**Background**

Builders of small belt drives, pinion drives and light robot joints use 100 W servo motors that turn too fast and give too little torque to drive the load directly. They need an inline planetary gear reducer that bolts between motor and machine. It is sold without a motor, at 1,800 units a year.

**Goals**

- Ratio 10:1, with 3,000 rpm at the input.
- Output torque 4 N m rated and 8 N m peak; the servo drive can be set to limit the peak.
- Backlash under 12 arcmin at the output.
- Shaft load of 200 N radially at the middle of the usable shaft, together with 200 N axially.
- Life of 20,000 h at rated load, without relubrication.
- The motor can be fitted and released without opening the greased space.
- Type data on the outside, on at least 25 × 15 mm.

**Constraints**

- At most 75 mm between the two mounting faces, within a 50 mm square, and under 450 g.
- Protection to IP54 with the motor on.
- Motor: 40 mm square flange, 30 mm pilot up to 5 mm high, clearance holes for four M4 screws on a 46 mm circle, plain shaft 8 mm in diameter and 25 mm long; 0.32 N m rated, 0.95 N m peak.
- Machine: 26 H7 register 3 mm deep, four M3 screws on a 50 mm circle.
- Output shaft: 10 h7, 23 mm usable, ending 26 mm from the mounting face, with a DIN 6885 key 3 × 3 × 16 and an M3 thread in the end.
- The maker is a drive-technology firm. In house or from regular suppliers it can have castings, forgings, mouldings, sheet metal, machined parts, gears, heat treatment, grinding and coatings, and catalogue parts.

## Design

**Ten to one in a 40 mm body**

I start with the torques. At an assumed 94 % efficiency, the motor's rated 0.32 N m becomes 0.32 × 10 × 0.94 = 3.0 N m, inside the 4 N m rating. Its 0.95 N m peak would give 8.9 N m, so the drive must be limited to 8 / 9.4 = 0.85 N m.

One stage or two? Two stages would allow a thicker sun. But the single-stage layout comes to 67.5 mm between faces, and the 7.5 mm left is shorter than one 8 mm planet bearing. I take one stage.

With a fixed ring the ratio is 1 + ring/sun, so 12 sun teeth need 108 in the ring, and the planets get 48. The sum of sun and ring divides by three, so three planets can be evenly spaced. A fourth does not fit: on the 9 mm orbit the centres would be 12.7 mm apart, and the planets measure 14.82 mm over the tips.

Module 0.3 puts the ring's pitch circle at 32.4 mm. Module 0.4 would put it at 43.2 mm, and with roots and the same 3.5 mm wall the body would pass 50 mm. Twelve teeth would be undercut, so the sun is shifted by +0.3 and the planets and ring by −0.3, which keeps the centres at 9 mm.

At 4 N m each pin carries 4,000 / (3 × 9) = 148 N, half of it from the sun and half from the ring. Over the 8.4 mm face, evenly spread, that is about 840 MPa of contact stress on the sun and 280 MPa on the ring. The slender sun twists and loads one end more. I estimate 970 MPa there at 4 N m and 1,530 MPa at 8 N m, still to be tested. So sun and planets are hobbed from 16MnCr5, case-hardened and polished, and the sun's flanks are relieved by 0.004 mm toward its neck.

The ring has an easier life, and its teeth are broached straight into the body, a tempered 42CrMo4 tube. Quenching such a thin ring would distort it by more than the 0.016 mm backlash of a mesh. A separate ring in a sleeve would add one more fit between gears and bearings. Both end recesses are ground true to the teeth.

**Keeping the planets square**

Pins held at one end only would be simpler. At 8 N m each takes 296 N, 5.1 mm from the cheek, and a 4.01 mm pin would lean by 296 × 5.1² / (2EI) = 1.4 mrad. That is 0.012 mm across the face, most of the backlash. So the carrier is a cage in one piece with the output shaft, turned from tempered 42CrMo4, with three milled windows. Each 100Cr6 pin is pressed through the rear cheek and into the front one. The planets run on HK0408 needle bearings between bronze washers, with 0.28 mm of end play.

Two bearings side by side in front of the gears would sit 8 mm apart and see 700 and 500 N from the 200 N shaft load. I put one on each side of the gears, 27.5 mm apart: 345 N in front and 145 N behind. The front one, a 6001, locates the shaft between shoulders, shims and circlips; the 6801 behind floats. A 32 mm bearing in front would leave only 1.5 mm of spigot for the body screws' threads, against 3.5 mm now.

**Joining three housings in a thin wall**

Outside the ring's teeth there is 3.5 mm of steel. A lengthwise M2.5 hole would leave under 0.5 mm on each side. Growing the body to 44 mm would leave 1.5 mm, but adds about 60 g and uses up all the slack in the mass limit. So the flange and the input housing have spigots lightly pressed into the ring, each held by four radial countersunk M2.5 screws. At 8 N m the front four share 8,000 / 17.5 = 457 N, or 114 N each. A dowel in each spigot clocks the holes, and the two recesses, 35 and 34.5 mm, stop the ring from going on backwards.

Flange, input housing and adapter are 6061-T6. In steel, flange and adapter alone would add about 140 g. At 1,800 a year I cut them from bar; castings would still need every seat turned. The seats that centre the gears are turned in the same chucking as their spigot.

**Reaching the motor shaft**

The motor shaft is plain, so it is clamped. A set screw would push it off centre and mark it. The 42CrMo4 hub is slit into four fingers, and a split collar squeezes them with one tangential M3 screw of class 12.9. At 2 N m it pulls about 3,300 N, and 2 × 0.12 × 3,300 × 4 mm gives some 3.2 N m of grip, less what bending the fingers and collar takes. The need is 0.85 N m. The screw is reached through a hole in the adapter, closed by an M6 plug. A circlip keeps the collar under that hole when it is slack.

The sun is pressed into the hub, which runs in a 6901. At the loosest fit, 0.009 mm tight, I estimate that this joint still holds 2.5 N m.

**Assembly and service**

The 6001, its shim and circlip go into the flange. Planets and washers enter the cage from the side, the pins follow from behind, and the 6801 goes on the rear journal. The carrier is pressed through the 6001 and secured from the front. The ring slides over the planets onto the flange, and 2.5 g of grease goes in. Hub, sun and 6901 are built into the input housing; the hub is turned until the sun meshes, and the housing is pressed home. Collar, adapter, plug, key, motor screws and label follow. There is no cable or hose; changing a motor takes the plug, the clamp screw and four M4 screws.

**Check against the brief**

- Ratio: met, 10:1 exactly; 3,000 rpm too, as a sealed 6901 allows over 10,000.
- 4 N m rated, 8 N m peak: to be tested. The sun's flanks decide it, and the peak holds only with the drive limited.
- Backlash: to be tested. The meshes give 0.016 mm at 9 mm, or 6.1 arcmin, and the needles at most 0.012 mm, or 4.6. The sum of 10.7 leaves 1.3 for tooth errors, which the gears' tolerances must keep to.
- Shaft loads: met. The 10 mm shaft sees 23 MPa in bending and 41 MPa in torsion at 8 N m, together 75 MPa. Tripled for notches, that is 225 MPa against some 400 that tempered 42CrMo4 endures; 200 N on its circlip groove is 22 MPa.
- Life: to be tested. With a 5.1 kN rating and 503 N of equivalent load, the 6001 reaches about 58,000 h at 300 rpm, but gears and grease have no proof yet.
- Motor change: met; the greased space stays shut.
- Type data: the room is met, 30 × 17 mm for 25 × 15, but the label is still blank and needs its print.
- Length, section and mass: met, with 67.5 mm, 45 mm square and about 400 g, against 75 mm, 50 mm and 450 g.
- IP54: to be tested. I rely on the bearings' own seals and fit no separate lip seal. The plug and the front body screws' through threads need sealant, which isn't in the model yet.
- Motor, machine and shaft interfaces: met. The hub leaves 26 mm for the 25 mm motor shaft, and it ends 6.8 mm short of the motor face, which clears the 5 mm pilot; the flange's 2 mm pilot fits the 3 mm register.
- 1,800 a year: not shown. Turning, milling and gear cutting need no casting tools, but the machine hours for 150 a month have to be worked out.

Some weak spots remain. The sun is rigid in its hub and does not float, so load sharing rests on accurate pin holes, and an off-centre motor shaft disturbs it. The stresses assume equal shares; the worst share must be worked out from the holes' 0.02 mm zone before release. The ring's teeth are not hardened. The label laps 0.75 mm over the countersinks of the two top body screws and must be peeled off before these come out.

design.py (build123d, millimetres) builds the pieces and their assembly, and ends with product, the parts list, where each made piece names the folder of its shop programs. Its other words: bodies: what moves as one, the first standing still; joins: how the copies of a body hold; joints: a tree, each at 0 in the pose drawn; couples: gears, screws, belts and cables; order: each copy with the way it comes from, and how far; show: about six seconds of the product at work; planet: wheels on a carrier; part_of: the larger machine; yearly: how many are made in a year; spec: the ratings, loads, sizes and flows of such a product; tolerances: datums, sizes and fits that matter, by piece.

FILE: design.py
"""Inline planetary gearbox: 40 mm frame, square output flange, one stage of 10:1, for a 100 W servo motor.

The motor shaft is clamped in the input hub, whose sun drives three planets. They roll in the fixed ring
body and take the carrier shaft round, a cage that holds their pins at both ends and has a bearing on each side.
Rated 4 N m, 8 N m at peak, to which the servo drive must be limited; backlash under 12 arcmin.
Each piece is built about its own z axis, which points to the motor; y is up.
"""
import math

from build123d import *


# Edges
BREAK = 0.2  # broken edge
EDGE = 0.3  # chamfer
LEAD = 0.5  # lead-in of spigots and seats

# Gears: spur, ratio 1 + ring / sun
MODULE = 0.3
PRESSURE_ANGLE = 20
SUN_TEETH = 12
PLANET_TEETH = 48
RING_TEETH = SUN_TEETH + 2 * PLANET_TEETH
PLANETS = 3
SHIFT = 0.3  # plus on the sun against undercut, minus on planets and ring
THINNING = 0.008  # off each tooth: 6.1 arcmin at the output, to which the needles add 4.6 at most
TIP_CLEARANCE = 0.25 * MODULE
FORM_CLEARANCE = 0.04  # the ring's flanks run on past the planets' tips, which so stay out of its root fillets
MESH_POSITION = 0.02  # zone for the pin holes about the journals, and for the bearing seats about the spigots
ORBIT_R = MODULE * (SUN_TEETH + PLANET_TEETH) / 2
RATIO = 1 + RING_TEETH / SUN_TEETH
SUN_TIP_D = MODULE * (SUN_TEETH + 2 + 2 * SHIFT)
PLANET_TIP_D = MODULE * (PLANET_TEETH + 2 - 2 * SHIFT)
RING_TIP_D = MODULE * (RING_TEETH - 2)  # short tips clear the planets' root fillets

# Sealed ball bearings with C3 clearance: tight on the shaft, sliding in the housing
BEARING_BORE = 12
FRONT_BEARING_D, FRONT_BEARING_W = 28, 8  # 6001, seat H6; it alone locates the carrier shaft
CARRIER_BEARING_D, CARRIER_BEARING_W = 21, 5  # 6801, behind the planets; its outer ring floats
BEARING_D, BEARING_W = 24, 6  # 6901 on the input hub, seat H7
JOURNAL_D, JOURNAL_BAND = BEARING_BORE + 0.005, [-0.004, 0.007]  # k6
CARRIER_SEAT_D = CARRIER_BEARING_D + 0.01  # G6
BEARING_SEAL_RECESS = 0.3

# Circlips and shims
SHAFT_CLIP_T, SHAFT_GROOVE_W = 1, 1.1  # DIN 471
SHAFT_GROOVE_D, COLLAR_GROOVE_D = 11.5, 9.6  # on shafts of 12 and 10
BORE_CLIP_T, BORE_GROOVE_W = 1.2, 1.3  # DIN 472
BORE_GROOVE_D, FRONT_GROOVE_D = 25.2, 29.4  # in bores of 24 and 28
SHAFT_CLIPS = {SHAFT_GROOVE_D: (1.7, 3.4, 3.3), COLLAR_GROOVE_D: (1.5, 3, 2.4)}  # plier holes, width of the lugs, gap
BORE_CLIPS = {BORE_GROOVE_D: (4.4, 2.6, 5.2), FRONT_GROOVE_D: (4.8, 2.9, 5.4)}  # height of the lugs, back, gap
SHIM_D, BORE_SHIM_BORE, SHIM_T = 18, 20, 0.5  # DIN 988; their thickness is chosen at assembly, to take up the end play

# Ring body
RING_D = 40
RING_L = 29
FRONT_RECESS_D, REAR_RECESS_D = 35, 34.5  # H6; they differ, so that the ring can't go on backwards
RECESS_L = 7.2
FRONT_SPIGOT_D, REAR_SPIGOT_D = FRONT_RECESS_D + 0.01, REAR_RECESS_D + 0.01  # a light press that centres the gears
SPIGOT_BAND = [-0.001, 0.015]  # m6 on the size of the recess
SPIGOT_L = 6.5
BODY_SCREWS = 4  # round each end
BODY_SCREW_D, BODY_SCREW_PITCH, BODY_SCREW_L = 2.5, 0.45, 6
BODY_SCREW_HEAD_D = 5.6
BODY_SCREW_HOLE_D = 2.7
COUNTERSINK_D = 6  # sinks the heads just below the curved face
FRONT_SCREW_Z = 3.5  # from the ring's front end
REAR_SCREW_Z = 4  # from the ring's rear end
BODY_THREAD_L = 4.3  # right through the flange's spigot
BODY_DRILL_L = 5

# Dowels that clock the ring body on both spigots, and the adapter on the input housing
DOWEL_D, DOWEL_L, DOWEL_IN = 2, 4, 3
DOWEL_HOLE_D, DOWEL_DRILL_D = DOWEL_D - 0.01, 1.9  # press fit; the dowel stops on the drill's cone
DOWEL_VENT_D = 1  # where the cone runs out in the flange's bore
DOWEL_ANGLE, DOWEL_Z = 225, 3.5  # between two screws; from the ring's ends
DOWEL_SLOT_W, DOWEL_SLOT_DEPTH, DOWEL_SLOT_L, DOWEL_SLOT_R = 2.06, 1.55, 4.8, 0.8  # inside the ring body; the corners clear a long dowel
ADAPTER_DOWEL_ANGLE = 255
ADAPTER_DOWEL_HOLE_D, ADAPTER_DOWEL_HOLE_L, ADAPTER_DOWEL_MOUTH_D = 2.1, 2, 2.7

# Output flange
FLANGE_W = 45
FLANGE_T = 6
FLANGE_CORNER_D = 58
NECK_D = 39
NECK_L = 4
NECK_FILLET = 0.8
PILOT_D, PILOT_L = 26 - 0.01, 2  # 26 h7, centres the gearbox in the machine
PILOT_BAND = [-0.011, 0.01]  # 26 h7
MOUNT_PCD, MOUNT_HOLE_D = 50, 3.4  # for four M3 screws
LIP_BORE, LIP_T = 24, 1.5  # the front bearing's outer ring stops on it

# Input housing
HOUSING_D = 38
HOUSING_L = 11
HOUSING_NOSE_D = 28  # reaches into the ring's teeth, round the carrier's bearing
INPUT_SEAT_Z = 2  # keeps the bearing clear of the sun's press fit
HOUSING_MOUTH_D = 24.5
REGISTER_L = 1.5  # centres the adapter

# Motor adapter, for a 40 mm servo flange: 30 mm pilot, four M4 on a 46 mm circle, shaft 8 x 25
ADAPTER_W = 40
ADAPTER_L = 17.5
ADAPTER_CORNER_D = 54
CONE_D, CONE_L = 39, 5.5
ADAPTER_BORE = 26.5  # H7
REGISTER_D = ADAPTER_BORE - 0.02
MOTOR_PILOT_D, MOTOR_PILOT_BAND = 30 + 0.02, [-0.013, 0.008]  # 30 G7
MOTOR_PILOT_L = 10
MOTOR_PCD = 46
MOTOR_SCREW_D, MOTOR_SCREW_PITCH, MOTOR_SCREW_L = 4, 0.7, 12
MOTOR_SCREW_OUT = 5.5  # free shank of a parked screw
MOTOR_THREAD_L, MOTOR_DRILL_L = 9, 10.5
HUB_BORE, MOTOR_SHAFT_ROOM = 8 + 0.02, 26  # 8 F7
HUB_BORE_BAND = [-0.007, 0.008]  # 8 F7
ADAPTER_PCD = 33
ADAPTER_SCREW_ANGLE = 30  # the screws miss the access hole
ADAPTER_SCREW_D, ADAPTER_SCREW_PITCH, ADAPTER_SCREW_L = 2.5, 0.45, 12
ADAPTER_HOLE_D = 2.7
COUNTERBORE_D = 6  # scallops in the wall of the pilot
ADAPTER_GRIP = ADAPTER_L - MOTOR_PILOT_L  # the heads bear on the floor of the pilot
ADAPTER_THREAD_L, ADAPTER_DRILL_L = 5.5, 6.5
ACCESS_X, ACCESS_Z = 7.2, 4.5  # in line with the clamp screw
ACCESS_D = 5
PLUG_D, PLUG_PITCH, PLUG_L = 6, 1, 5
PLUG_THREAD_L = 7
PLUG_SUNK = 0.3

# Carrier shaft
SHAFT_D, SHAFT_BAND = 10 - 0.01, [-0.005, 0.01]  # 10 h7
SHAFT_OUT = 26  # from the mounting face
SHAFT_L = 23
SHAFT_FILLET = 0.4
KEY_W, KEY_L, KEYWAY_DEPTH = 3, 16, 1.8  # DIN 6885 A
KEYWAY_W = KEY_W - 0.02  # P9
KEY_END = 4  # from the shaft's end
END_THREAD_D, END_THREAD_PITCH, END_THREAD_L, END_DRILL_L = 3, 0.5, 9, 10.5
CENTRE_D = 4  # 60 degree centre

# Its cage: two cheeks, joined by three posts between the planets' windows
FRONT_SHOULDER_D, FRONT_SHOULDER_L = 15, 2.5
CARRIER_HUB_D, CARRIER_HUB_L = 25, 3.3  # passes under the body screws' tips
CARRIER_D = 27
FRONT_CHEEK_T, REAR_CHEEK_T = 4.8, 3
WINDOW_W, WINDOW_L, WINDOW_R = 17, 10.2, 2.5  # leaves planet and washers 0.28 of end play
WINDOW_FLOOR = 1.2  # from the axis
REAR_SHOULDER_D, REAR_SHOULDER_L = 13.6, 0.5
CARRIER_BORE, REAR_CENTRE_D = 7, 8  # lets the sun in; its mouth is the second centre

# Planets, on needle bearings HK0408
NEEDLE_BORE, NEEDLE_D, NEEDLE_L = 4, 8, 8
NEEDLE_ROLLER_D, NEEDLE_ROLLERS, NEEDLE_WALL = 1.5, 8, 0.5
PLANET_W = 8.4
PLANET_BORE = NEEDLE_D - 0.02  # press fit, a little tighter than N6 as the thin rim gives
PIN_D = NEEDLE_BORE + 0.01  # ground in two grades, 0.004 over and under, that leave the needles 0.012 of play at most
PIN_L = 17  # flush with the rear cheek when it stands on the floor of its hole
PIN_NOSE_D, PIN_NOSE_L = 3.4, 0.8
PIN_HOLE_D = PIN_D - 0.025  # H7, a press fit on either grade; reamed through both cheeks in line
PIN_SPOT_D, PIN_DRILL_D, PIN_UNREAMED_L = 4.3, 3.8, 0.5
PIN_VENT_D = 2.5  # lets air and grease out, and takes a drift
WASHER_D, WASHER_BORE, WASHER_T = 10, 4.2, 0.76

# Sun
SUN_W = 8.4
LEAD_RELIEF = 0.004  # off each flank at the neck's end, growing with the square of the length, against the pinion's wind-up
SUN_NECK_D, SUN_NECK_L = 3, 4.4  # the hob runs out over it
SUN_RAMP = 0.7
SUN_FILLET = 0.8
SUN_STEM_D = 5.8  # leads the shank into its seat
SUN_HEAD_D, SUN_HEAD_L = 7, 0.5  # stops on the floor of the hub's bore
SUN_SEAT_D, SUN_SEAT_L = 6, 5
SUN_SHANK_D = SUN_SEAT_D + 0.03  # h6 in H7; this press fit carries the motor's torque

# Input hub and clamp collar
HUB_SHOULDER_D, HUB_SHOULDER_L = 14.5, 1
HUB_STEP_D = 11  # the collar lies between it and a circlip, and so stays under the access hole when slack
COLLAR_D, COLLAR_W, COLLAR_BORE = 22, 8, 10
COLLAR_PLAY = 0.1
HUB_NOSE_D = COLLAR_BORE - 0.01
HUB_RIM = 1  # beyond the circlip's groove
SLIT_W = 1
CLAMP_SCREW_D, CLAMP_SCREW_PITCH, CLAMP_SCREW_L = 3, 0.5, 10
CLAMP_HOLE_D, CLAMP_COUNTERBORE_D = 3.2, 6
CLAMP_SEAT_Y = 4

# Cap screws and their washers
CAP_HEADS = {2.5: (4.5, 2), 3: (5.5, 2.5), 4: (7, 3)}  # ISO 4762: head and socket
SPRING_WASHER_D, SPRING_WASHER_T = 7, 1.2  # DIN 7980 M4

# Label
LABEL_W, LABEL_L, LABEL_T, LABEL_R = 30, 17, 0.1, 2
LABEL_WRAP = math.degrees(2 * LABEL_W / (RING_D + LABEL_T))

# Stations along the axis, from the mounting face toward the motor
RING_AT = FLANGE_T + NECK_L
HOUSING_AT = RING_AT + RING_L
ADAPTER_AT = HOUSING_AT + HOUSING_L
MOTOR_AT = ADAPTER_AT + ADAPTER_L
FRONT_BEARING_AT = LIP_T
SHOULDER_AT = FRONT_BEARING_AT + FRONT_BEARING_W
SHAFT_CLIP_AT = FRONT_BEARING_AT - SHIM_T - SHAFT_CLIP_T
FRONT_CLIP_AT = SHOULDER_AT + SHIM_T
CARRIER_AT = SHOULDER_AT + FRONT_SHOULDER_L
WINDOW_AT = CARRIER_AT + FRONT_CHEEK_T
MESH_AT = WINDOW_AT + WINDOW_L / 2
PLANET_AT = MESH_AT - PLANET_W / 2
CAGE_END = WINDOW_AT + WINDOW_L + REAR_CHEEK_T
PIN_AT = CAGE_END - PIN_L
CARRIER_BEARING_AT = CAGE_END + REAR_SHOULDER_L
CARRIER_END = CARRIER_BEARING_AT + CARRIER_BEARING_W
INPUT_BEARING_AT = HOUSING_AT + INPUT_SEAT_Z
HUB_AT = MOTOR_AT - MOTOR_SHAFT_ROOM - SUN_HEAD_L - SUN_SEAT_L
COLLAR_AT = ADAPTER_AT + ACCESS_Z - COLLAR_W / 2
LABEL_AT = (RING_AT + FRONT_SCREW_Z + HOUSING_AT - REAR_SCREW_Z) / 2  # midway between the screws

# Lengths that follow from the stations
FLANGE_END = RING_AT + SPIGOT_L
FRONT_GROOVE_AT = FRONT_CLIP_AT + BORE_CLIP_T - BORE_GROOVE_W
HOUSING_NOSE_L = HOUSING_AT - CARRIER_BEARING_AT  # from the shoulder
SUN_STEM_Z = SUN_W + SUN_RAMP + SUN_NECK_L
SUN_OUT = HUB_AT - PLANET_AT  # from the hub
SUN_HEAD_Z = SUN_OUT + SUN_SEAT_L
SUN_L = SUN_HEAD_Z + SUN_HEAD_L
HUB_BEARING_Z = INPUT_BEARING_AT - HUB_AT
HUB_SHOULDER_Z = HUB_BEARING_Z + BEARING_W
HUB_COLLAR_Z = COLLAR_AT - HUB_AT
HUB_GROOVE_Z = HUB_COLLAR_Z + COLLAR_W + COLLAR_PLAY
HUB_L = HUB_GROOVE_Z + SHAFT_GROOVE_W + HUB_RIM
HUB_SLIT_L = HUB_L - HUB_SHOULDER_Z - HUB_SHOULDER_L - EDGE  # nearly to the shoulder, so that the fingers bend easily
KEY_AT = -SHAFT_OUT + KEY_END + KEY_L / 2
BODY_SCREW_R = RING_D / 2 - (COUNTERSINK_D - BODY_SCREW_HEAD_D) / 2  # top of the heads

UP = (Align.CENTER, Align.CENTER, Align.MIN)


def section(*corners):
    """Half section of a turned piece. A corner is (diameter, z), (diameter, z, chamfer) or (diameter, z, 0, radius)."""
    face = Face(Wire.make_polygon([(d / 2, 0, z) for d, z, *_ in corners]))
    for d, z, *edge in corners:
        if edge:
            vertex = face.vertices().sort_by_distance((d / 2, 0, z))[:1]
            face = face.chamfer_2d(edge[0], edge[0], vertex) if edge[0] else face.fillet_2d(edge[1], vertex)
    return face


def flank(teeth, shift, thinning, inner_d, outer_d, steps=4):
    """An involute flank from the inside out, as (radius, degrees from the middle of the tooth)."""
    alpha = math.radians(PRESSURE_ANGLE)
    base_r = MODULE * teeth / 2 * math.cos(alpha)
    half = (math.pi / 2 + 2 * shift * math.tan(alpha) - thinning / MODULE) / teeth + math.tan(alpha) - alpha
    first, last = (math.sqrt(max(d / 2 / base_r, 1) ** 2 - 1) for d in (inner_d, outer_d))
    rolls = [first + (last - first) * k / steps for k in range(steps + 1)]
    return [(base_r * math.hypot(1, t), math.degrees(half - t + math.atan(t))) for t in rolls]


def polar(r, degrees):
    return r * math.cos(math.radians(degrees)), r * math.sin(math.radians(degrees))


def toothed(teeth, shift, thinning, inner_d, outer_d, first=0, internal=False):
    """Outline of a spur gear, or of the room inside an internal one, with a crest at the angle first. The roots are rounded."""
    side, pitch, edges = flank(teeth, shift, thinning, inner_d, outer_d), 360 / teeth, []
    (foot_r, foot), (tip_r, tip), low_r = side[0], side[-1], inner_d / 2
    crest_r, hollow_r = (tip_r + TIP_CLEARANCE, low_r) if internal else (tip_r, low_r - TIP_CLEARANCE)
    for middle in (first + k * pitch for k in range(teeth)):
        for way in (-1, 1):
            edges.append(Edge.make_spline([Vector(polar(r, middle + way * a)) for r, a in side]))
            if foot_r > low_r + 0.01:  # radial under the base circle
                edges.append(Edge.make_line(polar(low_r, middle + way * foot), polar(foot_r, middle + way * foot)))
        edges.append(Edge.make_three_point_arc(polar(tip_r, middle - tip), polar(crest_r, middle), polar(tip_r, middle + tip)))
        edges.append(Edge.make_three_point_arc(polar(low_r, middle + foot), polar(hollow_r, middle + pitch / 2), polar(low_r, middle + pitch - foot)))
    return Face(Wire(edges))


def hobbed(teeth, shift, tip_d, relief=0):
    """What the hob leaves of a blank."""
    return toothed(teeth, shift, THINNING + relief, tip_d - 4 * MODULE, tip_d + 0.02)


RING_GAPS = dict(teeth=RING_TEETH, shift=-SHIFT, thinning=-THINNING, inner_d=RING_TIP_D - 0.1, outer_d=2 * (ORBIT_R + FORM_CLEARANCE) + PLANET_TIP_D)
RING_FIRST_GAP = 180 / RING_TEETH


def round_body(r, z):
    """Places of the body screws: on radius r, z pointing outward."""
    return [Rot(0, 0, k * 360 / BODY_SCREWS) * Pos(0, r, z) * Rot(-90, 0, 0) for k in range(BODY_SCREWS)]


def dowel_place(r, z):
    """Place of a spigot's dowel: on radius r, z pointing outward."""
    return Rot(0, 0, DOWEL_ANGLE) * Pos(r, 0, z) * Rot(0, 90, 0)


def on_circle(pcd, count, first):
    return [polar(pcd / 2, first + k * 360 / count) for k in range(count)]


MOUNT_HOLES = on_circle(MOUNT_PCD, 4, 45)
MOTOR_HOLES = on_circle(MOTOR_PCD, 4, 45)
ADAPTER_HOLES = on_circle(ADAPTER_PCD, 4, ADAPTER_SCREW_ANGLE)
ADAPTER_DOWEL = polar(ADAPTER_PCD / 2, ADAPTER_DOWEL_ANGLE)
PLANET_ANGLES = [90 + k * 360 / PLANETS for k in range(PLANETS)]
PIN_PLACES = [polar(ORBIT_R, angle) for angle in PLANET_ANGLES]


def make_output_flange():
    """z = 0 is the mounting face."""
    with BuildPart() as flange:
        revolve(section(
            (LIP_BORE, -PILOT_L, EDGE), (PILOT_D, -PILOT_L, EDGE), (PILOT_D, 0),
            (FLANGE_CORNER_D, 0, EDGE), (FLANGE_CORNER_D, FLANGE_T, EDGE), (NECK_D, FLANGE_T, 0, NECK_FILLET),
            (NECK_D, RING_AT, BREAK), (FRONT_SPIGOT_D, RING_AT), (FRONT_SPIGOT_D, FLANGE_END, LEAD),
            (FRONT_BEARING_D, FLANGE_END, LEAD), (FRONT_BEARING_D, FRONT_BEARING_AT), (LIP_BORE, FRONT_BEARING_AT)), Axis.Z)
        Box(FLANGE_W, FLANGE_W, 2 * MOTOR_AT, mode=Mode.INTERSECT)
        with Locations((0, 0, FRONT_GROOVE_AT)):
            Cylinder(FRONT_GROOVE_D / 2, BORE_GROOVE_W, align=UP, mode=Mode.SUBTRACT)
        with Locations(*MOUNT_HOLES):
            Hole(MOUNT_HOLE_D / 2)
        with Locations(*round_body(FRONT_SPIGOT_D / 2, RING_AT + FRONT_SCREW_Z)):
            Hole(BODY_SCREW_D / 2, BODY_THREAD_L)
        with Locations(dowel_place(FRONT_SPIGOT_D / 2, RING_AT + DOWEL_Z)):
            Hole(DOWEL_HOLE_D / 2, DOWEL_IN)
        with Locations(dowel_place(FRONT_SPIGOT_D / 2 - DOWEL_IN, RING_AT + DOWEL_Z)):
            CounterSinkHole(DOWEL_VENT_D / 2, DOWEL_DRILL_D / 2, DOWEL_IN, 118)
    return flange.part


def make_ring_body():
    """z = 0 is the front end. The teeth are cut in the body itself."""
    with BuildPart() as ring:
        revolve(section(
            (FRONT_RECESS_D, 0, EDGE), (RING_D, 0, BREAK), (RING_D, RING_L, BREAK), (REAR_RECESS_D, RING_L, EDGE),
            (REAR_RECESS_D, RING_L - RECESS_L), (RING_TIP_D, RING_L - RECESS_L, EDGE),
            (RING_TIP_D, RECESS_L, EDGE), (FRONT_RECESS_D, RECESS_L)), Axis.Z)
        for z in (FRONT_SCREW_Z, RING_L - REAR_SCREW_Z):
            with Locations(*round_body(RING_D / 2, z)):
                CounterSinkHole(BODY_SCREW_HOLE_D / 2, COUNTERSINK_D / 2, RING_D - FRONT_RECESS_D, 90)
        for z, recess_d in ((0, FRONT_RECESS_D), (RING_L - DOWEL_SLOT_L, REAR_RECESS_D)):
            with BuildSketch(Plane.XY.offset(z)):
                with PolarLocations(recess_d / 2, 1, DOWEL_ANGLE):
                    RectangleRounded(2 * DOWEL_SLOT_DEPTH, DOWEL_SLOT_W, DOWEL_SLOT_R)
            extrude(amount=DOWEL_SLOT_L, mode=Mode.SUBTRACT)
        extrude(toothed(**RING_GAPS, first=RING_FIRST_GAP, internal=True), RING_L, (0, 0, 1), mode=Mode.SUBTRACT)
    return ring.part


def make_input_housing():
    """z = 0 is the shoulder that meets the ring body. One stepped bore centres both the carrier and the sun."""
    end = HOUSING_L + REGISTER_L
    with BuildPart() as housing:
        revolve(section(
            (CARRIER_SEAT_D, -HOUSING_NOSE_L, EDGE), (HOUSING_NOSE_D, -HOUSING_NOSE_L, EDGE), (HOUSING_NOSE_D, -SPIGOT_L),
            (REAR_SPIGOT_D, -SPIGOT_L, LEAD), (REAR_SPIGOT_D, 0),
            (HOUSING_D, 0, BREAK), (HOUSING_D, HOUSING_L, LEAD), (REGISTER_D, HOUSING_L), (REGISTER_D, end, EDGE),
            (HOUSING_MOUTH_D, end), (HOUSING_MOUTH_D, end - LEAD), (BEARING_D, end - 2 * LEAD),
            (BEARING_D, INPUT_SEAT_Z), (CARRIER_SEAT_D, INPUT_SEAT_Z)), Axis.Z)
        with Locations((0, 0, INPUT_SEAT_Z + BEARING_W)):
            Cylinder(BORE_GROOVE_D / 2, BORE_GROOVE_W, align=UP, mode=Mode.SUBTRACT)
        with Locations(*round_body(REAR_SPIGOT_D / 2, -REAR_SCREW_Z)):
            Hole(BODY_SCREW_D / 2, BODY_THREAD_L)
            Hole((BODY_SCREW_D - BODY_SCREW_PITCH) / 2, BODY_DRILL_L)
        with Locations(*[(x, y, HOUSING_L) for x, y in ADAPTER_HOLES]):
            Hole(ADAPTER_SCREW_D / 2, ADAPTER_THREAD_L)
            Hole((ADAPTER_SCREW_D - ADAPTER_SCREW_PITCH) / 2, ADAPTER_DRILL_L)
        with Locations(dowel_place(REAR_SPIGOT_D / 2, -DOWEL_Z), Pos(*ADAPTER_DOWEL, HOUSING_L)):
            Hole(DOWEL_HOLE_D / 2, DOWEL_IN)
    return housing.part


def make_motor_adapter():
    """z = 0 is the face on the input housing. The cone leaves an arch on each flat."""
    with BuildPart() as adapter:
        revolve(section(
            (ADAPTER_BORE, 0, EDGE), (CONE_D, 0), (ADAPTER_CORNER_D, CONE_L), (ADAPTER_CORNER_D, ADAPTER_L, EDGE),
            (MOTOR_PILOT_D, ADAPTER_L, EDGE), (MOTOR_PILOT_D, ADAPTER_GRIP), (ADAPTER_BORE, ADAPTER_GRIP)), Axis.Z)
        Box(ADAPTER_W, ADAPTER_W, 2 * MOTOR_AT, mode=Mode.INTERSECT)
        with Locations(*[(x, y, ADAPTER_L) for x, y in ADAPTER_HOLES]):
            CounterBoreHole(ADAPTER_HOLE_D / 2, COUNTERBORE_D / 2, MOTOR_PILOT_L)
        with Locations(*[(x, y, ADAPTER_L) for x, y in MOTOR_HOLES]):
            Hole(MOTOR_SCREW_D / 2, MOTOR_THREAD_L)
            Hole((MOTOR_SCREW_D - MOTOR_SCREW_PITCH) / 2, MOTOR_DRILL_L)
        with Locations(Pos(ACCESS_X, ADAPTER_W / 2, ACCESS_Z) * Rot(-90, 0, 0)):
            CounterBoreHole(ACCESS_D / 2, PLUG_D / 2, PLUG_THREAD_L, ADAPTER_W / 2)
        with Locations(Pos(*ADAPTER_DOWEL) * Rot(180, 0, 0)):
            CounterSinkHole(ADAPTER_DOWEL_HOLE_D / 2, ADAPTER_DOWEL_MOUTH_D / 2, ADAPTER_DOWEL_HOLE_L, 90)
    return adapter.part


def make_carrier_shaft():
    """Output shaft and planet cage in one piece; z = 0 lies in the mounting face."""
    step, hub_end, taper = SHAFT_L - SHAFT_OUT, CARRIER_AT + CARRIER_HUB_L, 2 * math.tan(math.radians(30))
    with BuildPart() as shaft:
        revolve(section(
            (0, CENTRE_D / taper - SHAFT_OUT), (CENTRE_D, -SHAFT_OUT), (SHAFT_D, -SHAFT_OUT, LEAD), (SHAFT_D, step, 0, SHAFT_FILLET),
            (JOURNAL_D, step, EDGE), (JOURNAL_D, SHOULDER_AT), (FRONT_SHOULDER_D, SHOULDER_AT), (FRONT_SHOULDER_D, CARRIER_AT),
            (CARRIER_HUB_D, CARRIER_AT, EDGE), (CARRIER_HUB_D, hub_end), (CARRIER_D, hub_end, EDGE), (CARRIER_D, CAGE_END, EDGE),
            (REAR_SHOULDER_D, CAGE_END), (REAR_SHOULDER_D, CARRIER_BEARING_AT), (JOURNAL_D, CARRIER_BEARING_AT), (JOURNAL_D, CARRIER_END, EDGE),
            (REAR_CENTRE_D, CARRIER_END), (CARRIER_BORE, CARRIER_END - (REAR_CENTRE_D - CARRIER_BORE) / taper),
            (CARRIER_BORE, WINDOW_AT - BREAK), (0, WINDOW_AT - BREAK)), Axis.Z)
        for angle in PLANET_ANGLES:
            with BuildSketch(Plane((*polar(WINDOW_FLOOR, angle), MESH_AT), x_dir=(0, 0, 1), z_dir=(*polar(1, angle), 0))):
                RectangleRounded(WINDOW_L, WINDOW_W, WINDOW_R)
            extrude(amount=CARRIER_D / 2, mode=Mode.SUBTRACT)
        with BuildSketch(Plane.XY.offset(SHAFT_CLIP_AT)):
            Circle(BEARING_BORE)
            Circle(SHAFT_GROOVE_D / 2, mode=Mode.SUBTRACT)
        extrude(amount=SHAFT_GROOVE_W, mode=Mode.SUBTRACT)
        with BuildSketch(Plane((0, SHAFT_D / 2, KEY_AT), x_dir=(0, 0, 1), z_dir=(0, -1, 0))):
            SlotOverall(KEY_L, KEYWAY_W)
        extrude(amount=KEYWAY_DEPTH, mode=Mode.SUBTRACT)
        with Locations(Pos(0, 0, -SHAFT_OUT) * Rot(180, 0, 0)):
            Hole(END_THREAD_D / 2, END_THREAD_L)
            Hole((END_THREAD_D - END_THREAD_PITCH) / 2, END_DRILL_L)
        with Locations(*[(x, y, CAGE_END) for x, y in PIN_PLACES]):
            CounterSinkHole(PIN_HOLE_D / 2, PIN_SPOT_D / 2, PIN_L - PIN_UNREAMED_L, 118)
            Hole(PIN_DRILL_D / 2, PIN_L)
            Hole(PIN_VENT_D / 2, CAGE_END - SHOULDER_AT)
    return shaft.part


def make_sun():
    """Pinion with a shank; z = 0 is the free end."""
    neck = SUN_W + SUN_RAMP
    with BuildPart() as sun:
        loft([Pos(0, 0, z) * hobbed(SUN_TEETH, SHIFT, SUN_TIP_D, 2 * LEAD_RELIEF * (z / SUN_W) ** 2) for z in (0, neck / 2, neck)])
        revolve(section((0, 0), (SUN_TIP_D, 0, EDGE), (SUN_TIP_D, SUN_W), (SUN_NECK_D, neck), (0, neck)), Axis.Z, mode=Mode.INTERSECT)
        revolve(section(
            (0, neck), (SUN_NECK_D, neck), (SUN_NECK_D, SUN_STEM_Z, 0, SUN_FILLET), (SUN_STEM_D, SUN_STEM_Z, EDGE),
            (SUN_STEM_D, SUN_OUT), (SUN_SHANK_D, SUN_OUT + EDGE), (SUN_SHANK_D, SUN_HEAD_Z),
            (SUN_HEAD_D, SUN_HEAD_Z), (SUN_HEAD_D, SUN_L), (0, SUN_L)), Axis.Z)
    return sun.part


def make_planet():
    with BuildPart() as planet:
        revolve(section(
            (PLANET_BORE, 0, EDGE), (PLANET_TIP_D, 0, BREAK), (PLANET_TIP_D, PLANET_W, BREAK), (PLANET_BORE, PLANET_W, EDGE)), Axis.Z)
        extrude(hobbed(PLANET_TEETH, -SHIFT, PLANET_TIP_D), PLANET_W, (0, 0, 1), mode=Mode.INTERSECT)
    return planet.part


def make_planet_pin():
    with BuildPart() as pin:
        revolve(section((0, 0), (PIN_NOSE_D, 0), (PIN_D, PIN_NOSE_L), (PIN_D, PIN_L, BREAK), (0, PIN_L)), Axis.Z)
    return pin.part


def make_thrust_washer():
    with BuildPart() as washer:
        Cylinder(WASHER_D / 2, WASHER_T, align=UP)
        Hole(WASHER_BORE / 2)
    return washer.part


def make_input_hub():
    """z = 0 is the front end. Four fingers grip the motor shaft."""
    step = HUB_SHOULDER_Z + HUB_SHOULDER_L
    with BuildPart() as hub:
        revolve(section(
            (SUN_SEAT_D, 0, EDGE), (JOURNAL_D, 0, LEAD), (JOURNAL_D, HUB_SHOULDER_Z), (HUB_SHOULDER_D, HUB_SHOULDER_Z),
            (HUB_SHOULDER_D, step, BREAK), (HUB_STEP_D, step), (HUB_STEP_D, HUB_COLLAR_Z), (HUB_NOSE_D, HUB_COLLAR_Z),
            (HUB_NOSE_D, HUB_L, EDGE), (HUB_BORE, HUB_L, EDGE), (HUB_BORE, SUN_SEAT_L), (SUN_SEAT_D, SUN_SEAT_L, BREAK)), Axis.Z)
        for z, groove_d in ((HUB_BEARING_Z - SHAFT_GROOVE_W, SHAFT_GROOVE_D), (HUB_GROOVE_Z, COLLAR_GROOVE_D)):
            with BuildSketch(Plane.XY.offset(z)):
                Circle(BEARING_BORE)
                Circle(groove_d / 2, mode=Mode.SUBTRACT)
            extrude(amount=SHAFT_GROOVE_W, mode=Mode.SUBTRACT)
        with BuildSketch(Plane.XY.offset(HUB_L)):
            Rectangle(HUB_SHOULDER_D, SLIT_W)
            Rectangle(SLIT_W, HUB_SHOULDER_D)
        extrude(amount=-HUB_SLIT_L, mode=Mode.SUBTRACT)
    return hub.part


def make_clamp_collar():
    """One tangential screw draws the slit shut."""
    with BuildPart() as collar:
        Cylinder(COLLAR_D / 2, COLLAR_W, align=UP)
        Hole(COLLAR_BORE / 2)
        chamfer(collar.edges().filter_by(GeomType.CIRCLE), EDGE)
        with Locations(Pos(ACCESS_X, COLLAR_D / 2, COLLAR_W / 2) * Rot(-90, 0, 0)):
            CounterBoreHole(CLAMP_HOLE_D / 2, CLAMP_COUNTERBORE_D / 2, COLLAR_D / 2 - CLAMP_SEAT_Y, COLLAR_D / 2)
            Hole(CLAMP_SCREW_D / 2, COLLAR_D)
        Box(COLLAR_D, SLIT_W, COLLAR_W, align=(Align.MIN, Align.CENTER, Align.MIN), mode=Mode.SUBTRACT)
    return collar.part


def make_label():
    """Blank self-adhesive type label, wrapped on the ring body; z = 0 is its middle."""
    with BuildPart() as label:
        with BuildSketch(Plane.XZ.rotated((0, 0, 90 - LABEL_WRAP / 2))):
            with Locations(((RING_D + LABEL_T) / 2, 0)):
                Rectangle(LABEL_T, LABEL_L)
        revolve(axis=Axis.Z, revolution_arc=LABEL_WRAP)
        fillet(label.edges().sort_by(SortBy.LENGTH)[:4], LABEL_R)
    return label.part


# Bought parts


def ring_wall(outside):
    """Of either ring of a ball bearing, on diameter."""
    return 0.32 * (outside - BEARING_BORE)


def make_bearing_inner_ring(outside, width):
    rim = BEARING_BORE + ring_wall(outside)
    with BuildPart() as ring:
        revolve(section((BEARING_BORE, 0, 0, EDGE), (rim, 0), (rim, width), (BEARING_BORE, width, 0, EDGE)), Axis.Z)
    return ring.part


def make_bearing_outer_ring(outside, width):
    # The two rubber seals (2RS) are drawn as one with the ring, and the balls are left out
    bore, seal = outside - ring_wall(outside), BEARING_BORE + ring_wall(outside) + 0.2
    near, far = BEARING_SEAL_RECESS, width - BEARING_SEAL_RECESS
    with BuildPart() as ring:
        revolve(section(
            (bore, 0), (outside, 0, 0, EDGE), (outside, width, 0, EDGE), (bore, width),
            (bore, far), (seal, far), (seal, near), (bore, near)), Axis.Z)
    return ring.part


def make_needle_cup():
    with BuildPart() as cup:
        Cylinder(NEEDLE_D / 2, NEEDLE_L)
        fillet(cup.edges().filter_by(GeomType.CIRCLE), 0.8 * NEEDLE_WALL)
        Cylinder(NEEDLE_D / 2 - NEEDLE_WALL, NEEDLE_L - 2 * NEEDLE_WALL, mode=Mode.SUBTRACT)
        Hole(NEEDLE_BORE / 2 + 0.2 * NEEDLE_ROLLER_D)  # the lips keep the cage in
    return cup.part


def make_needle_cage():
    middle, room = (NEEDLE_BORE + NEEDLE_ROLLER_D) / 2, NEEDLE_L - 2 * NEEDLE_WALL
    with BuildPart() as cage:
        Cylinder(middle + 0.25 * NEEDLE_ROLLER_D, room - 0.2)
        Hole(middle - 0.2 * NEEDLE_ROLLER_D)
        with PolarLocations(middle, NEEDLE_ROLLERS):
            Cylinder(NEEDLE_ROLLER_D / 2 - 0.01, room - 0.8 * NEEDLE_ROLLER_D)
    return cage.part


def make_shaft_circlip(groove_d):
    hole, wide, gap = SHAFT_CLIPS[groove_d]
    lug, back, inner = 3.3, 1.8, groove_d / 2
    across = (gap + wide) / 2
    down = math.sqrt((inner + lug - hole) ** 2 - across**2)
    with BuildPart() as clip:
        with BuildSketch() as flat:
            with Locations((0, 0.2 * back)):
                Circle(inner + 0.8 * back)  # thins toward the lugs
            with Locations((-across, -0.6 * inner), (across, -0.6 * inner)):
                Rectangle(wide, inner + lug, align=(Align.CENTER, Align.MAX))
            Circle(inner + lug, mode=Mode.INTERSECT)
            Circle(inner, mode=Mode.SUBTRACT)
            Rectangle(gap, inner + 2 * lug, align=(Align.CENTER, Align.MAX), mode=Mode.SUBTRACT)
            fillet(flat.vertices(), 0.15 * back)
            with Locations((-across, -down), (across, -down)):
                Circle(hole / 2, mode=Mode.SUBTRACT)  # for the pliers
        extrude(amount=SHAFT_CLIP_T)
    return clip.part


def make_bore_circlip(groove_d):
    lug, back, gap = BORE_CLIPS[groove_d]
    hole, outer = 2, groove_d / 2
    reach, across = outer - lug + hole, gap / 2 + hole
    turn = math.asin(across / reach)
    with BuildPart() as clip:
        with BuildSketch() as flat:
            Circle(outer + back)
            with Locations((0, -0.2 * back)):
                Circle(outer - 0.8 * back, mode=Mode.SUBTRACT)  # thins toward the lugs
            with Locations(Rot(0, 0, math.degrees(turn)) * Pos(-gap / 4, -outer)):
                Rectangle(2 * hole + gap / 2, 2 * lug)
            mirror(about=Plane.YZ)
            Circle(outer, mode=Mode.INTERSECT)
            Rectangle(gap, 2 * outer, align=(Align.CENTER, Align.MAX), mode=Mode.SUBTRACT)
            fillet(flat.vertices(), 0.2 * back)
            with Locations(*[(side * across, -reach * math.cos(turn)) for side in (-1, 1)]):
                Circle(hole / 2, mode=Mode.SUBTRACT)  # for the pliers
        extrude(amount=BORE_CLIP_T)
    return clip.part


def make_shim(bore, outside):
    with BuildPart() as shim:
        Cylinder(outside / 2 - 0.05, SHIM_T, align=UP)
        Hole(bore / 2 + 0.03)
    return shim.part


def make_dowel():
    """ISO 2338."""
    with BuildPart() as dowel:
        Cylinder(DOWEL_D / 2, DOWEL_L, align=UP)
        chamfer(dowel.edges().filter_by(GeomType.CIRCLE), BREAK)
    return dowel.part


def make_key():
    with BuildPart() as key:
        with BuildSketch():
            SlotOverall(KEY_L, KEY_W)
        extrude(amount=KEY_W)
        chamfer(key.faces().sort_by(Axis.Z)[0].edges() + key.faces().sort_by(Axis.Z)[-1].edges(), BREAK)
    return key.part


def hexagon(across, z):
    """Socket of a screw, at the top of its head."""
    return Face(Wire.make_polygon([(*polar(across / math.sqrt(3), 60 * k), z) for k in range(6)]))


def make_cap_screw(d, length):
    """ISO 4762."""
    head_d, socket = CAP_HEADS[d]
    with BuildPart() as screw:
        revolve(section((0, -length), (d, -length, 0.12 * d), (d, 0), (head_d, 0), (head_d, d, 0.1 * d), (0, d)), Axis.Z)
        extrude(hexagon(socket, d), 0.55 * d, (0, 0, -1), mode=Mode.SUBTRACT)
    return screw.part


def make_body_screw():
    """ISO 10642."""
    head_l, socket, socket_l = (BODY_SCREW_HEAD_D - BODY_SCREW_D) / 2, 1.5, 1.1
    with BuildPart() as screw:
        revolve(section(
            (0, -BODY_SCREW_L), (BODY_SCREW_D, -BODY_SCREW_L, 0.1 * BODY_SCREW_D), (BODY_SCREW_D, -head_l),
            (BODY_SCREW_HEAD_D, 0), (0, 0)), Axis.Z)
        extrude(hexagon(socket, 0), socket_l, (0, 0, -1), mode=Mode.SUBTRACT)
    return screw.part


def make_access_plug():
    """ISO 4026."""
    socket, socket_l = 3, 2
    with BuildPart() as plug:
        revolve(section((0, -PLUG_L), (PLUG_D, -PLUG_L, 0.1 * PLUG_D), (PLUG_D, 0), (0, 0)), Axis.Z)
        extrude(hexagon(socket, 0), socket_l, (0, 0, -1), mode=Mode.SUBTRACT)
    return plug.part


def make_spring_washer():
    # Captive between the parked screw's head and the adapter; drawn flat and without its split
    with BuildPart() as washer:
        Cylinder(SPRING_WASHER_D / 2, SPRING_WASHER_T, align=UP)
        Hole(SPRING_WASHER_D / 2 - SPRING_WASHER_T)
    return washer.part


HEEL_Y = MOTOR_HOLES[0][1] + CAP_HEADS[MOTOR_SCREW_D][0] / 2
HEEL_AT = MOTOR_AT + MOTOR_SCREW_OUT + 0.9 * MOTOR_SCREW_D  # where the heads' chamfer begins
TILT = math.degrees(math.atan((FLANGE_W / 2 - HEEL_Y) / (HEEL_AT - FLANGE_T)))
FRAME = Rot(TILT, 0, 0) * Pos(0, HEEL_AT, HEEL_Y) * Rot(90, 0, 0)
UPRIGHT = Rot(-90, 0, 0)


def at(station, x=0, y=0):
    return FRAME * Pos(x, y, station)


def point(station, x=0, y=0):
    return list(at(station, x, y).position)


def way(x, y, z):
    return list(at(z, x, y).position - at(0).position)

if __name__ == "__main__":
    circlip, dowel = make_shaft_circlip(SHAFT_GROOVE_D), make_dowel()
    planet, pin, washer, cup, cage = make_planet(), make_planet_pin(), make_thrust_washer(), make_needle_cup(), make_needle_cage()
    body_screw, spring_washer = make_body_screw(), make_spring_washer()
    adapter_screw, motor_screw = make_cap_screw(ADAPTER_SCREW_D, ADAPTER_SCREW_L), make_cap_screw(MOTOR_SCREW_D, MOTOR_SCREW_L)
    screw_stations = (RING_AT + FRONT_SCREW_Z, HOUSING_AT - REAR_SCREW_Z)
    washer_stations = (WINDOW_AT, WINDOW_AT + WINDOW_L - WASHER_T)
    in_mesh = Rot(0, 0, 180 / PLANET_TEETH)  # a gap faces the sun's tooth
    assembly = Compound(children=[
        at(0) * make_output_flange(),  # Output flange-1
        at(RING_AT) * make_ring_body(),  # Ring body-1
        at(HOUSING_AT) * make_input_housing(),  # Input housing-1
        at(ADAPTER_AT) * make_motor_adapter(),  # Motor adapter-1
        at(LABEL_AT) * make_label(),  # Label-1
        at(0) * make_carrier_shaft(),  # Carrier shaft-1
        at(KEY_AT, 0, SHAFT_D / 2 - KEYWAY_DEPTH) * UPRIGHT * Rot(0, 0, 90) * make_key(),  # Key-1
        at(FRONT_BEARING_AT) * make_bearing_inner_ring(FRONT_BEARING_D, FRONT_BEARING_W),  # Front bearing inner ring-1
        at(FRONT_BEARING_AT) * make_bearing_outer_ring(FRONT_BEARING_D, FRONT_BEARING_W),  # Front bearing outer ring-1
        at(CARRIER_BEARING_AT) * make_bearing_inner_ring(CARRIER_BEARING_D, CARRIER_BEARING_W),  # Carrier bearing inner ring-1
        at(CARRIER_BEARING_AT) * make_bearing_outer_ring(CARRIER_BEARING_D, CARRIER_BEARING_W),  # Carrier bearing outer ring-1
        at(INPUT_BEARING_AT) * make_bearing_inner_ring(BEARING_D, BEARING_W),  # Bearing inner ring-1
        at(INPUT_BEARING_AT) * make_bearing_outer_ring(BEARING_D, BEARING_W),  # Bearing outer ring-1
        at(FRONT_BEARING_AT - SHIM_T) * make_shim(BEARING_BORE, SHIM_D),  # Shim-1
        at(SHOULDER_AT) * make_shim(BORE_SHIM_BORE, FRONT_BEARING_D),  # Bore shim-1
        *[at(s) * circlip for s in (SHAFT_CLIP_AT, INPUT_BEARING_AT - SHAFT_CLIP_T)],  # Shaft circlip
        at(FRONT_CLIP_AT) * make_bore_circlip(FRONT_GROOVE_D),  # Front bore circlip-1
        at(INPUT_BEARING_AT + BEARING_W) * make_bore_circlip(BORE_GROOVE_D),  # Bore circlip-1
        *[at(PIN_AT, x, y) * pin for x, y in PIN_PLACES],  # Planet pin
        *[at(PLANET_AT, x, y) * in_mesh * planet for x, y in PIN_PLACES],  # Planet
        *[at(MESH_AT, x, y) * cup for x, y in PIN_PLACES],  # Needle cup
        *[at(MESH_AT, x, y) * cage for x, y in PIN_PLACES],  # Needle cage
        *[at(s, x, y) * washer for s in washer_stations for x, y in PIN_PLACES],  # Thrust washer
        at(PLANET_AT) * make_sun(),  # Sun-1
        at(HUB_AT) * make_input_hub(),  # Input hub-1
        at(COLLAR_AT) * make_clamp_collar(),  # Clamp collar-1
        at(HUB_AT + HUB_GROOVE_Z) * make_shaft_circlip(COLLAR_GROOVE_D),  # Collar circlip-1
        at(ADAPTER_AT + ACCESS_Z, ACCESS_X, CLAMP_SEAT_Y) * UPRIGHT * make_cap_screw(CLAMP_SCREW_D, CLAMP_SCREW_L),  # Clamp screw-1
        at(ADAPTER_AT + ACCESS_Z, ACCESS_X, ADAPTER_W / 2 - PLUG_SUNK) * UPRIGHT * make_access_plug(),  # Access plug-1
        FRAME * dowel_place(FRONT_SPIGOT_D / 2 - DOWEL_IN, RING_AT + DOWEL_Z) * dowel,  # Dowel-1
        FRAME * dowel_place(REAR_SPIGOT_D / 2 - DOWEL_IN, HOUSING_AT - DOWEL_Z) * dowel,  # Dowel-2
        at(ADAPTER_AT - DOWEL_IN, *ADAPTER_DOWEL) * dowel,  # Dowel-3
        *[FRAME * place * body_screw for s in screw_stations for place in round_body(BODY_SCREW_R, s)],  # Body screw
        *[at(ADAPTER_AT + ADAPTER_GRIP, x, y) * adapter_screw for x, y in ADAPTER_HOLES],  # Adapter screw
        *[at(MOTOR_AT + MOTOR_SCREW_OUT, x, y) * motor_screw for x, y in MOTOR_HOLES],  # Motor screw
        *[at(MOTOR_AT + MOTOR_SCREW_OUT - SPRING_WASHER_T, x, y) * spring_washer for x, y in MOTOR_HOLES],  # Spring washer
    ])


def copies(name, first, last):
    return [f"{name}-{k}" for k in range(first, last + 1)]


def bearing(name):
    return [f"{name} inner ring-1", f"{name} outer ring-1"]


def bearing_rings(name, number, outside, width, grams):
    """The two pieces of a ball bearing."""
    bought = f"ball bearing {number}-2RS C3, {BEARING_BORE} x {outside} x {width}"
    return {f"{name} {ring} ring": {"bought": bought, "material": "bearing steel 100Cr6", "finish": "steel", "grams": round(share * grams, 1)}
            for ring, share in (("inner", 0.3), ("outer", 0.7))}


def put(names, direction, travel):
    return {"put": names, "from": direction, "travel": travel}


def body_screw_steps(first):
    return [put([f"Body screw-{first + k}"], way(*polar(1, 90 + k * 360 / BODY_SCREWS), 0), 10) for k in range(BODY_SCREWS)]


def planet_steps(k):
    """A planet goes into its window from the side, between its washers, and the pin is pressed through them."""
    side = way(*polar(1, PLANET_ANGLES[k - 1]), 0)
    return [{"group": f"planet {k}", "steps": [{"put": [f"Planet-{k}"]}, put([f"Needle cup-{k}", f"Needle cage-{k}"], REAR, 12)]},
            put([f"Thrust washer-{k}", f"Thrust washer-{k + PLANETS}"], side, 15),
            put([f"@planet {k}"], side, 15),
            put([f"Planet pin-{k}"], REAR, 25)]


DOWEL_SIDE = way(*polar(1, DOWEL_ANGLE), 0)
REAR, FRONT, ABOVE = way(0, 0, 1), way(0, 0, -1), way(0, 1, 0)
ON_FRONT_SPIGOT = [*polar(FRONT_SPIGOT_D / 2, DOWEL_ANGLE - 180), RING_AT + SPIGOT_L / 2]
ON_REAR_SPIGOT = [*polar(REAR_SPIGOT_D / 2, DOWEL_ANGLE - 180), -SPIGOT_L / 2]
ON_FRONT_JOURNAL = [JOURNAL_D / 2, 0, FRONT_BEARING_AT + FRONT_BEARING_W / 2]
EACH_PLANET = range(1, PLANETS + 1)
NEEDLE_BEARING = "drawn cup needle bearing HK0408, 4 x 8 x 8"
PEAK_NM, SHAFT_LOAD_N = 8, 200
MOTOR_NM, EFFICIENCY = 0.32, 0.94  # a 100 W servo at 3000 rpm

# It is sold without a motor, and has no brake, encoder, cable or board.
product = {
    "name": "Planetary gearbox 40ZDF10",
    "yearly": 1800,
    "pieces": {
        "Output flange": {"folder": "output_flange", "material": "aluminium 6061-T6", "finish": "aluminium"},
        "Ring body": {"folder": "ring_body", "material": "alloy steel 42CrMo4", "finish": "blackened steel"},
        "Input housing": {"folder": "input_housing", "material": "aluminium 6061-T6", "finish": "aluminium"},
        "Motor adapter": {"folder": "motor_adapter", "material": "aluminium 6061-T6", "finish": "aluminium"},
        "Carrier shaft": {"folder": "carrier_shaft", "material": "alloy steel 42CrMo4", "finish": "steel"},
        "Sun": {"folder": "sun", "material": "case-hardening steel 16MnCr5", "finish": "steel"},
        "Planet": {"folder": "planet", "material": "case-hardening steel 16MnCr5", "finish": "steel"},
        "Planet pin": {"folder": "planet_pin", "material": "bearing steel 100Cr6", "finish": "steel"},
        "Thrust washer": {"folder": "thrust_washer", "material": "phosphor bronze", "finish": "bronze"},
        "Input hub": {"folder": "input_hub", "material": "alloy steel 42CrMo4", "finish": "steel"},
        "Clamp collar": {"folder": "clamp_collar", "material": "alloy steel 42CrMo4", "finish": "blackened steel"},
        "Label": {"folder": "label", "material": "PET", "finish": "#c9cacf plastic"},
        **bearing_rings("Front bearing", 6001, FRONT_BEARING_D, FRONT_BEARING_W, 22),
        **bearing_rings("Carrier bearing", 6801, CARRIER_BEARING_D, CARRIER_BEARING_W, 6.3),
        **bearing_rings("Bearing", 6901, BEARING_D, BEARING_W, 11),
        "Needle cup": {"bought": NEEDLE_BEARING, "material": "case-hardened sheet steel", "finish": "bright steel", "grams": 0.88},
        "Needle cage": {"bought": NEEDLE_BEARING, "material": "bearing steel 100Cr6 needles in a steel cage", "finish": "bright steel", "grams": 0.72},
        "Shaft circlip": {"bought": "shaft circlip DIN 471 12 x 1, groove 11.5 x 1.1", "material": "spring steel", "finish": "blackened spring steel", "grams": 0.5},
        "Bore circlip": {"bought": "bore circlip DIN 472 24 x 1.2, groove 25.2 x 1.3", "material": "spring steel", "finish": "blackened spring steel", "grams": 1.4},
        "Collar circlip": {"bought": "shaft circlip DIN 471 10 x 1, groove 9.6 x 1.1", "material": "spring steel", "finish": "blackened spring steel", "grams": 0.43},
        "Front bore circlip": {"bought": "bore circlip DIN 472 28 x 1.2, groove 29.4 x 1.3", "material": "spring steel", "finish": "blackened spring steel", "grams": 1.8},
        "Bore shim": {"bought": "shim ring 20 x 28 x 0.5, steel, DIN 988", "material": "steel strip, cold rolled", "finish": "steel", "grams": 1.18},
        "Dowel": {"bought": f"ISO2338 {DOWEL_D}x{DOWEL_L}", "finish": "steel"},
        "Shim": {"bought": "shim ring 12 x 18 x 0.5, steel, DIN 988", "material": "steel strip, cold rolled", "finish": "steel", "grams": 0.56},
        "Key": {"bought": "parallel key DIN6885 A 3 x 3 x 16, steel C45", "material": "steel C45", "finish": "bright steel", "grams": 1.08},
        "Body screw": {"bought": f"ISO10642 M{BODY_SCREW_D}x{BODY_SCREW_L}", "finish": "blackened steel"},
        "Adapter screw": {"bought": f"ISO4762 M{ADAPTER_SCREW_D}x{ADAPTER_SCREW_L}", "finish": "blackened steel"},
        # Class 12.9; snug as shipped, and tightened to 2 N m on the motor shaft
        "Clamp screw": {"bought": f"ISO4762 M{CLAMP_SCREW_D}x{CLAMP_SCREW_L}", "finish": "blackened steel"},
        "Access plug": {"bought": f"ISO4026 M{PLUG_D}x{PLUG_L}", "finish": "blackened steel"},
        # Parked loose in their threads until the motor is fitted
        "Motor screw": {"bought": f"ISO4762 M{MOTOR_SCREW_D}x{MOTOR_SCREW_L}", "finish": "zinc steel"},
        "Spring washer": {"bought": "spring lock washer M4, DIN 7980, square section, 4.1 x 7 x 1.2", "material": "zinc steel", "finish": "zinc steel", "grams": 0.19},
    },
    "bodies": {
        "housing": ["Output flange-1", "Ring body-1", "Input housing-1", "Motor adapter-1"],
        # Needle cages and thrust washers turn freely on the pins; they ride with them
        "output": ["Carrier shaft-1", "Key-1", "Shim-1", "Shaft circlip-1", "Front bearing inner ring-1", "Carrier bearing inner ring-1",
                   *copies("Planet pin", 1, PLANETS), *copies("Needle cage", 1, PLANETS), *copies("Thrust washer", 1, 2 * PLANETS)],
        "input": ["Input hub-1", "Sun-1", "Clamp collar-1", "Clamp screw-1", "Collar circlip-1", "Bearing inner ring-1", "Shaft circlip-2"],
        **{f"planet {k}": [f"Planet-{k}", f"Needle cup-{k}"] for k in EACH_PLANET},
    },
    "joins": [
        *[[f"Planet pin-{k}", "Carrier shaft-1", "press"] for k in EACH_PLANET],
        *[[f"Needle cup-{k}", f"Planet-{k}", "press"] for k in EACH_PLANET],
        ["Front bearing inner ring-1", "Carrier shaft-1", "press"],
        ["Carrier bearing inner ring-1", "Carrier shaft-1", "press"],
        ["Bearing inner ring-1", "Input hub-1", "press"],
        ["Output flange-1", "Ring body-1", "press"],
        ["Input housing-1", "Ring body-1", "press"],
        ["Dowel-1", "Output flange-1", "press"],
        *[[f"Dowel-{k}", "Input housing-1", "press"] for k in (2, 3)],
        ["Sun-1", "Input hub-1", "press"],
        ["Key-1", "Carrier shaft-1", "press"],
        ["Clamp collar-1", "Input hub-1", "clamp"],
        ["Shaft circlip-1", "Carrier shaft-1", "snap"],
        ["Shaft circlip-2", "Input hub-1", "snap"],
        ["Collar circlip-1", "Input hub-1", "snap"],
        ["Front bore circlip-1", "Output flange-1", "snap"],
        ["Bore circlip-1", "Input housing-1", "snap"],
        ["Label-1", "Ring body-1", "glue"],
    ],
    "joints": [
        {"name": "input", "type": "hinge", "on": "housing", "moves": "input", "at": point(INPUT_BEARING_AT + BEARING_W / 2), "axis": FRONT},
        {"name": "output", "type": "hinge", "on": "housing", "moves": "output", "at": point(FRONT_BEARING_AT + FRONT_BEARING_W / 2), "axis": FRONT},
        *[{"name": f"planet {k}", "type": "hinge", "on": "output", "moves": f"planet {k}", "at": point(MESH_AT, x, y), "axis": FRONT}
          for k, (x, y) in zip(EACH_PLANET, PIN_PLACES)],
    ],
    "couples": [
        {"follows": "output", "drive": "input", "ratio": 1 / RATIO, "between": ["Planet-1", "Sun-1"], "planet": True},
        *[{"follows": f"planet {k}", "drive": "output", "ratio": -RING_TEETH / PLANET_TEETH,
           "between": [f"Planet-{k}", "Ring body-1"], "planet": True} for k in EACH_PLANET],
    ],
    "order": [
        {"put": ["Output flange-1"]},
        put(bearing("Front bearing"), REAR, 20),
        put(["Bore shim-1"], REAR, 15),
        put(["Front bore circlip-1"], REAR, 15),
        put(["Dowel-1"], DOWEL_SIDE, 10),
        {"group": "carrier", "steps": [
            {"put": ["Carrier shaft-1"]},
            *[step for k in EACH_PLANET for step in planet_steps(k)],
            put(bearing("Carrier bearing"), REAR, 10)]},
        put(["@carrier"], REAR, 50),
        put(["Shim-1"], FRONT, 30),
        put(["Shaft circlip-1"], FRONT, 30),
        put(["Ring body-1"], REAR, 30),  # then 2.5 g of grease, which is no piece
        *body_screw_steps(1),
        {"group": "hub", "steps": [
            {"put": ["Input hub-1"]},
            put(bearing("Bearing"), FRONT, 15),
            put(["Shaft circlip-2"], FRONT, 10),
            put(["Sun-1"], REAR, 40)]},
        {"group": "input end", "steps": [
            {"put": ["Input housing-1"]},
            put(["Dowel-2"], DOWEL_SIDE, 10),
            put(["Dowel-3"], REAR, 10),
            put(["@hub"], REAR, 40),
            put(["Bore circlip-1"], REAR, 20)]},
        put(["@input end"], REAR, 25),
        *body_screw_steps(BODY_SCREWS + 1),
        {"group": "collar", "steps": [{"put": ["Clamp collar-1"]}, put(["Clamp screw-1"], ABOVE, 20)]},
        put(["@collar"], REAR, 15),
        put(["Collar circlip-1"], REAR, 10),
        put(["Motor adapter-1"], REAR, 20),
        put(copies("Adapter screw", 1, 4), REAR, 30),
        put(["Access plug-1"], ABOVE, 10),
        put(["Key-1"], ABOVE, 10),
        *[{"group": f"motor screw {k}", "steps": [{"put": [f"Motor screw-{k}"]}, put([f"Spring washer-{k}"], FRONT, 15)]} for k in range(1, 5)],
        *[put([f"@motor screw {k}"], REAR, 12) for k in range(1, 5)],
        put(["Label-1"], ABOVE, 10),
    ],
    "show": [
        {"move": {"input": 360 * RATIO}, "seconds": 4, "steady": True},
        {"move": {"input": 180 * RATIO}, "seconds": 2},
    ],
    "tolerances": {
        "Output flange": {"datums": [[0, NECK_D / 2, 0], ON_FRONT_SPIGOT], "features": [
            {"at": ON_FRONT_SPIGOT, "size": SPIGOT_BAND},
            {"at": [FRONT_BEARING_D / 2, 0, FRONT_BEARING_AT + FRONT_BEARING_W / 2], "position": MESH_POSITION},
            {"at": [PILOT_D / 2, 0, -PILOT_L / 2], "size": PILOT_BAND}]},
        "Input housing": {"datums": [[0, ADAPTER_PCD / 2, HOUSING_L], ON_REAR_SPIGOT], "features": [
            {"at": ON_REAR_SPIGOT, "size": SPIGOT_BAND},
            {"at": [CARRIER_SEAT_D / 2, 0, -HOUSING_NOSE_L / 2], "position": MESH_POSITION},
            {"at": [BEARING_D / 2, 0, INPUT_SEAT_Z + BEARING_W / 2], "position": MESH_POSITION}]},
        "Motor adapter": {"features": [{"at": [MOTOR_PILOT_D / 2, 0, ADAPTER_L - MOTOR_PILOT_L / 2], "size": MOTOR_PILOT_BAND}]},
        "Carrier shaft": {"datums": [[(JOURNAL_D + FRONT_SHOULDER_D) / 4, 0, SHOULDER_AT], ON_FRONT_JOURNAL], "features": [
            {"at": [SHAFT_D / 2, 0, KEY_AT], "size": SHAFT_BAND},
            {"at": ON_FRONT_JOURNAL, "size": JOURNAL_BAND},
            {"at": [JOURNAL_D / 2, 0, CARRIER_BEARING_AT + CARRIER_BEARING_W / 2], "size": JOURNAL_BAND},
            *[{"at": [x, y, z], "d": PIN_HOLE_D, "position": MESH_POSITION}
              for z in (WINDOW_AT - FRONT_CHEEK_T / 2, CAGE_END - REAR_CHEEK_T / 2) for x, y in PIN_PLACES]]},
        "Input hub": {"features": [
            {"at": [JOURNAL_D / 2, 0, HUB_BEARING_Z + BEARING_W / 2], "size": JOURNAL_BAND},
            {"at": [HUB_BORE / 2, 0, HUB_SHOULDER_Z], "size": HUB_BORE_BAND}]},
        "Planet pin": {"features": [{"at": [PIN_D / 2, 0, PIN_L / 2], "size": "js6"}]},  # takes in both grades
    },
    "part_of": "servo axis",
    "spec": {
        "grams": 400,
        "size": [FLANGE_W, None, FLANGE_W],
        "ip": 54,  # with the motor on and the plug in; as shipped the motor side is open
        "work": [{"drive": "input", "by": "motor", "out": "output", "travel": 360 / RATIO, "newtons": 1000 * MOTOR_NM * RATIO * EFFICIENCY, "rated": 1000 * MOTOR_NM}],
        "mates": [["Output flange-1", f"PCD {MOUNT_PCD}"], ["Motor adapter-1", f"PCD {MOTOR_PCD}"], ["Carrier shaft-1", f"M{END_THREAD_D}"]],
        "loads": [
            {"joint": "output", "newton_metres": PEAK_NM},
            {"on": "Carrier shaft-1", "newtons": SHAFT_LOAD_N, "way": way(0, -1, 0), "at": point(SHAFT_L / 2 - SHAFT_OUT)},
            {"on": "Carrier shaft-1", "newtons": SHAFT_LOAD_N, "way": REAR, "at": point(-SHAFT_OUT)},
        ],
    },
}
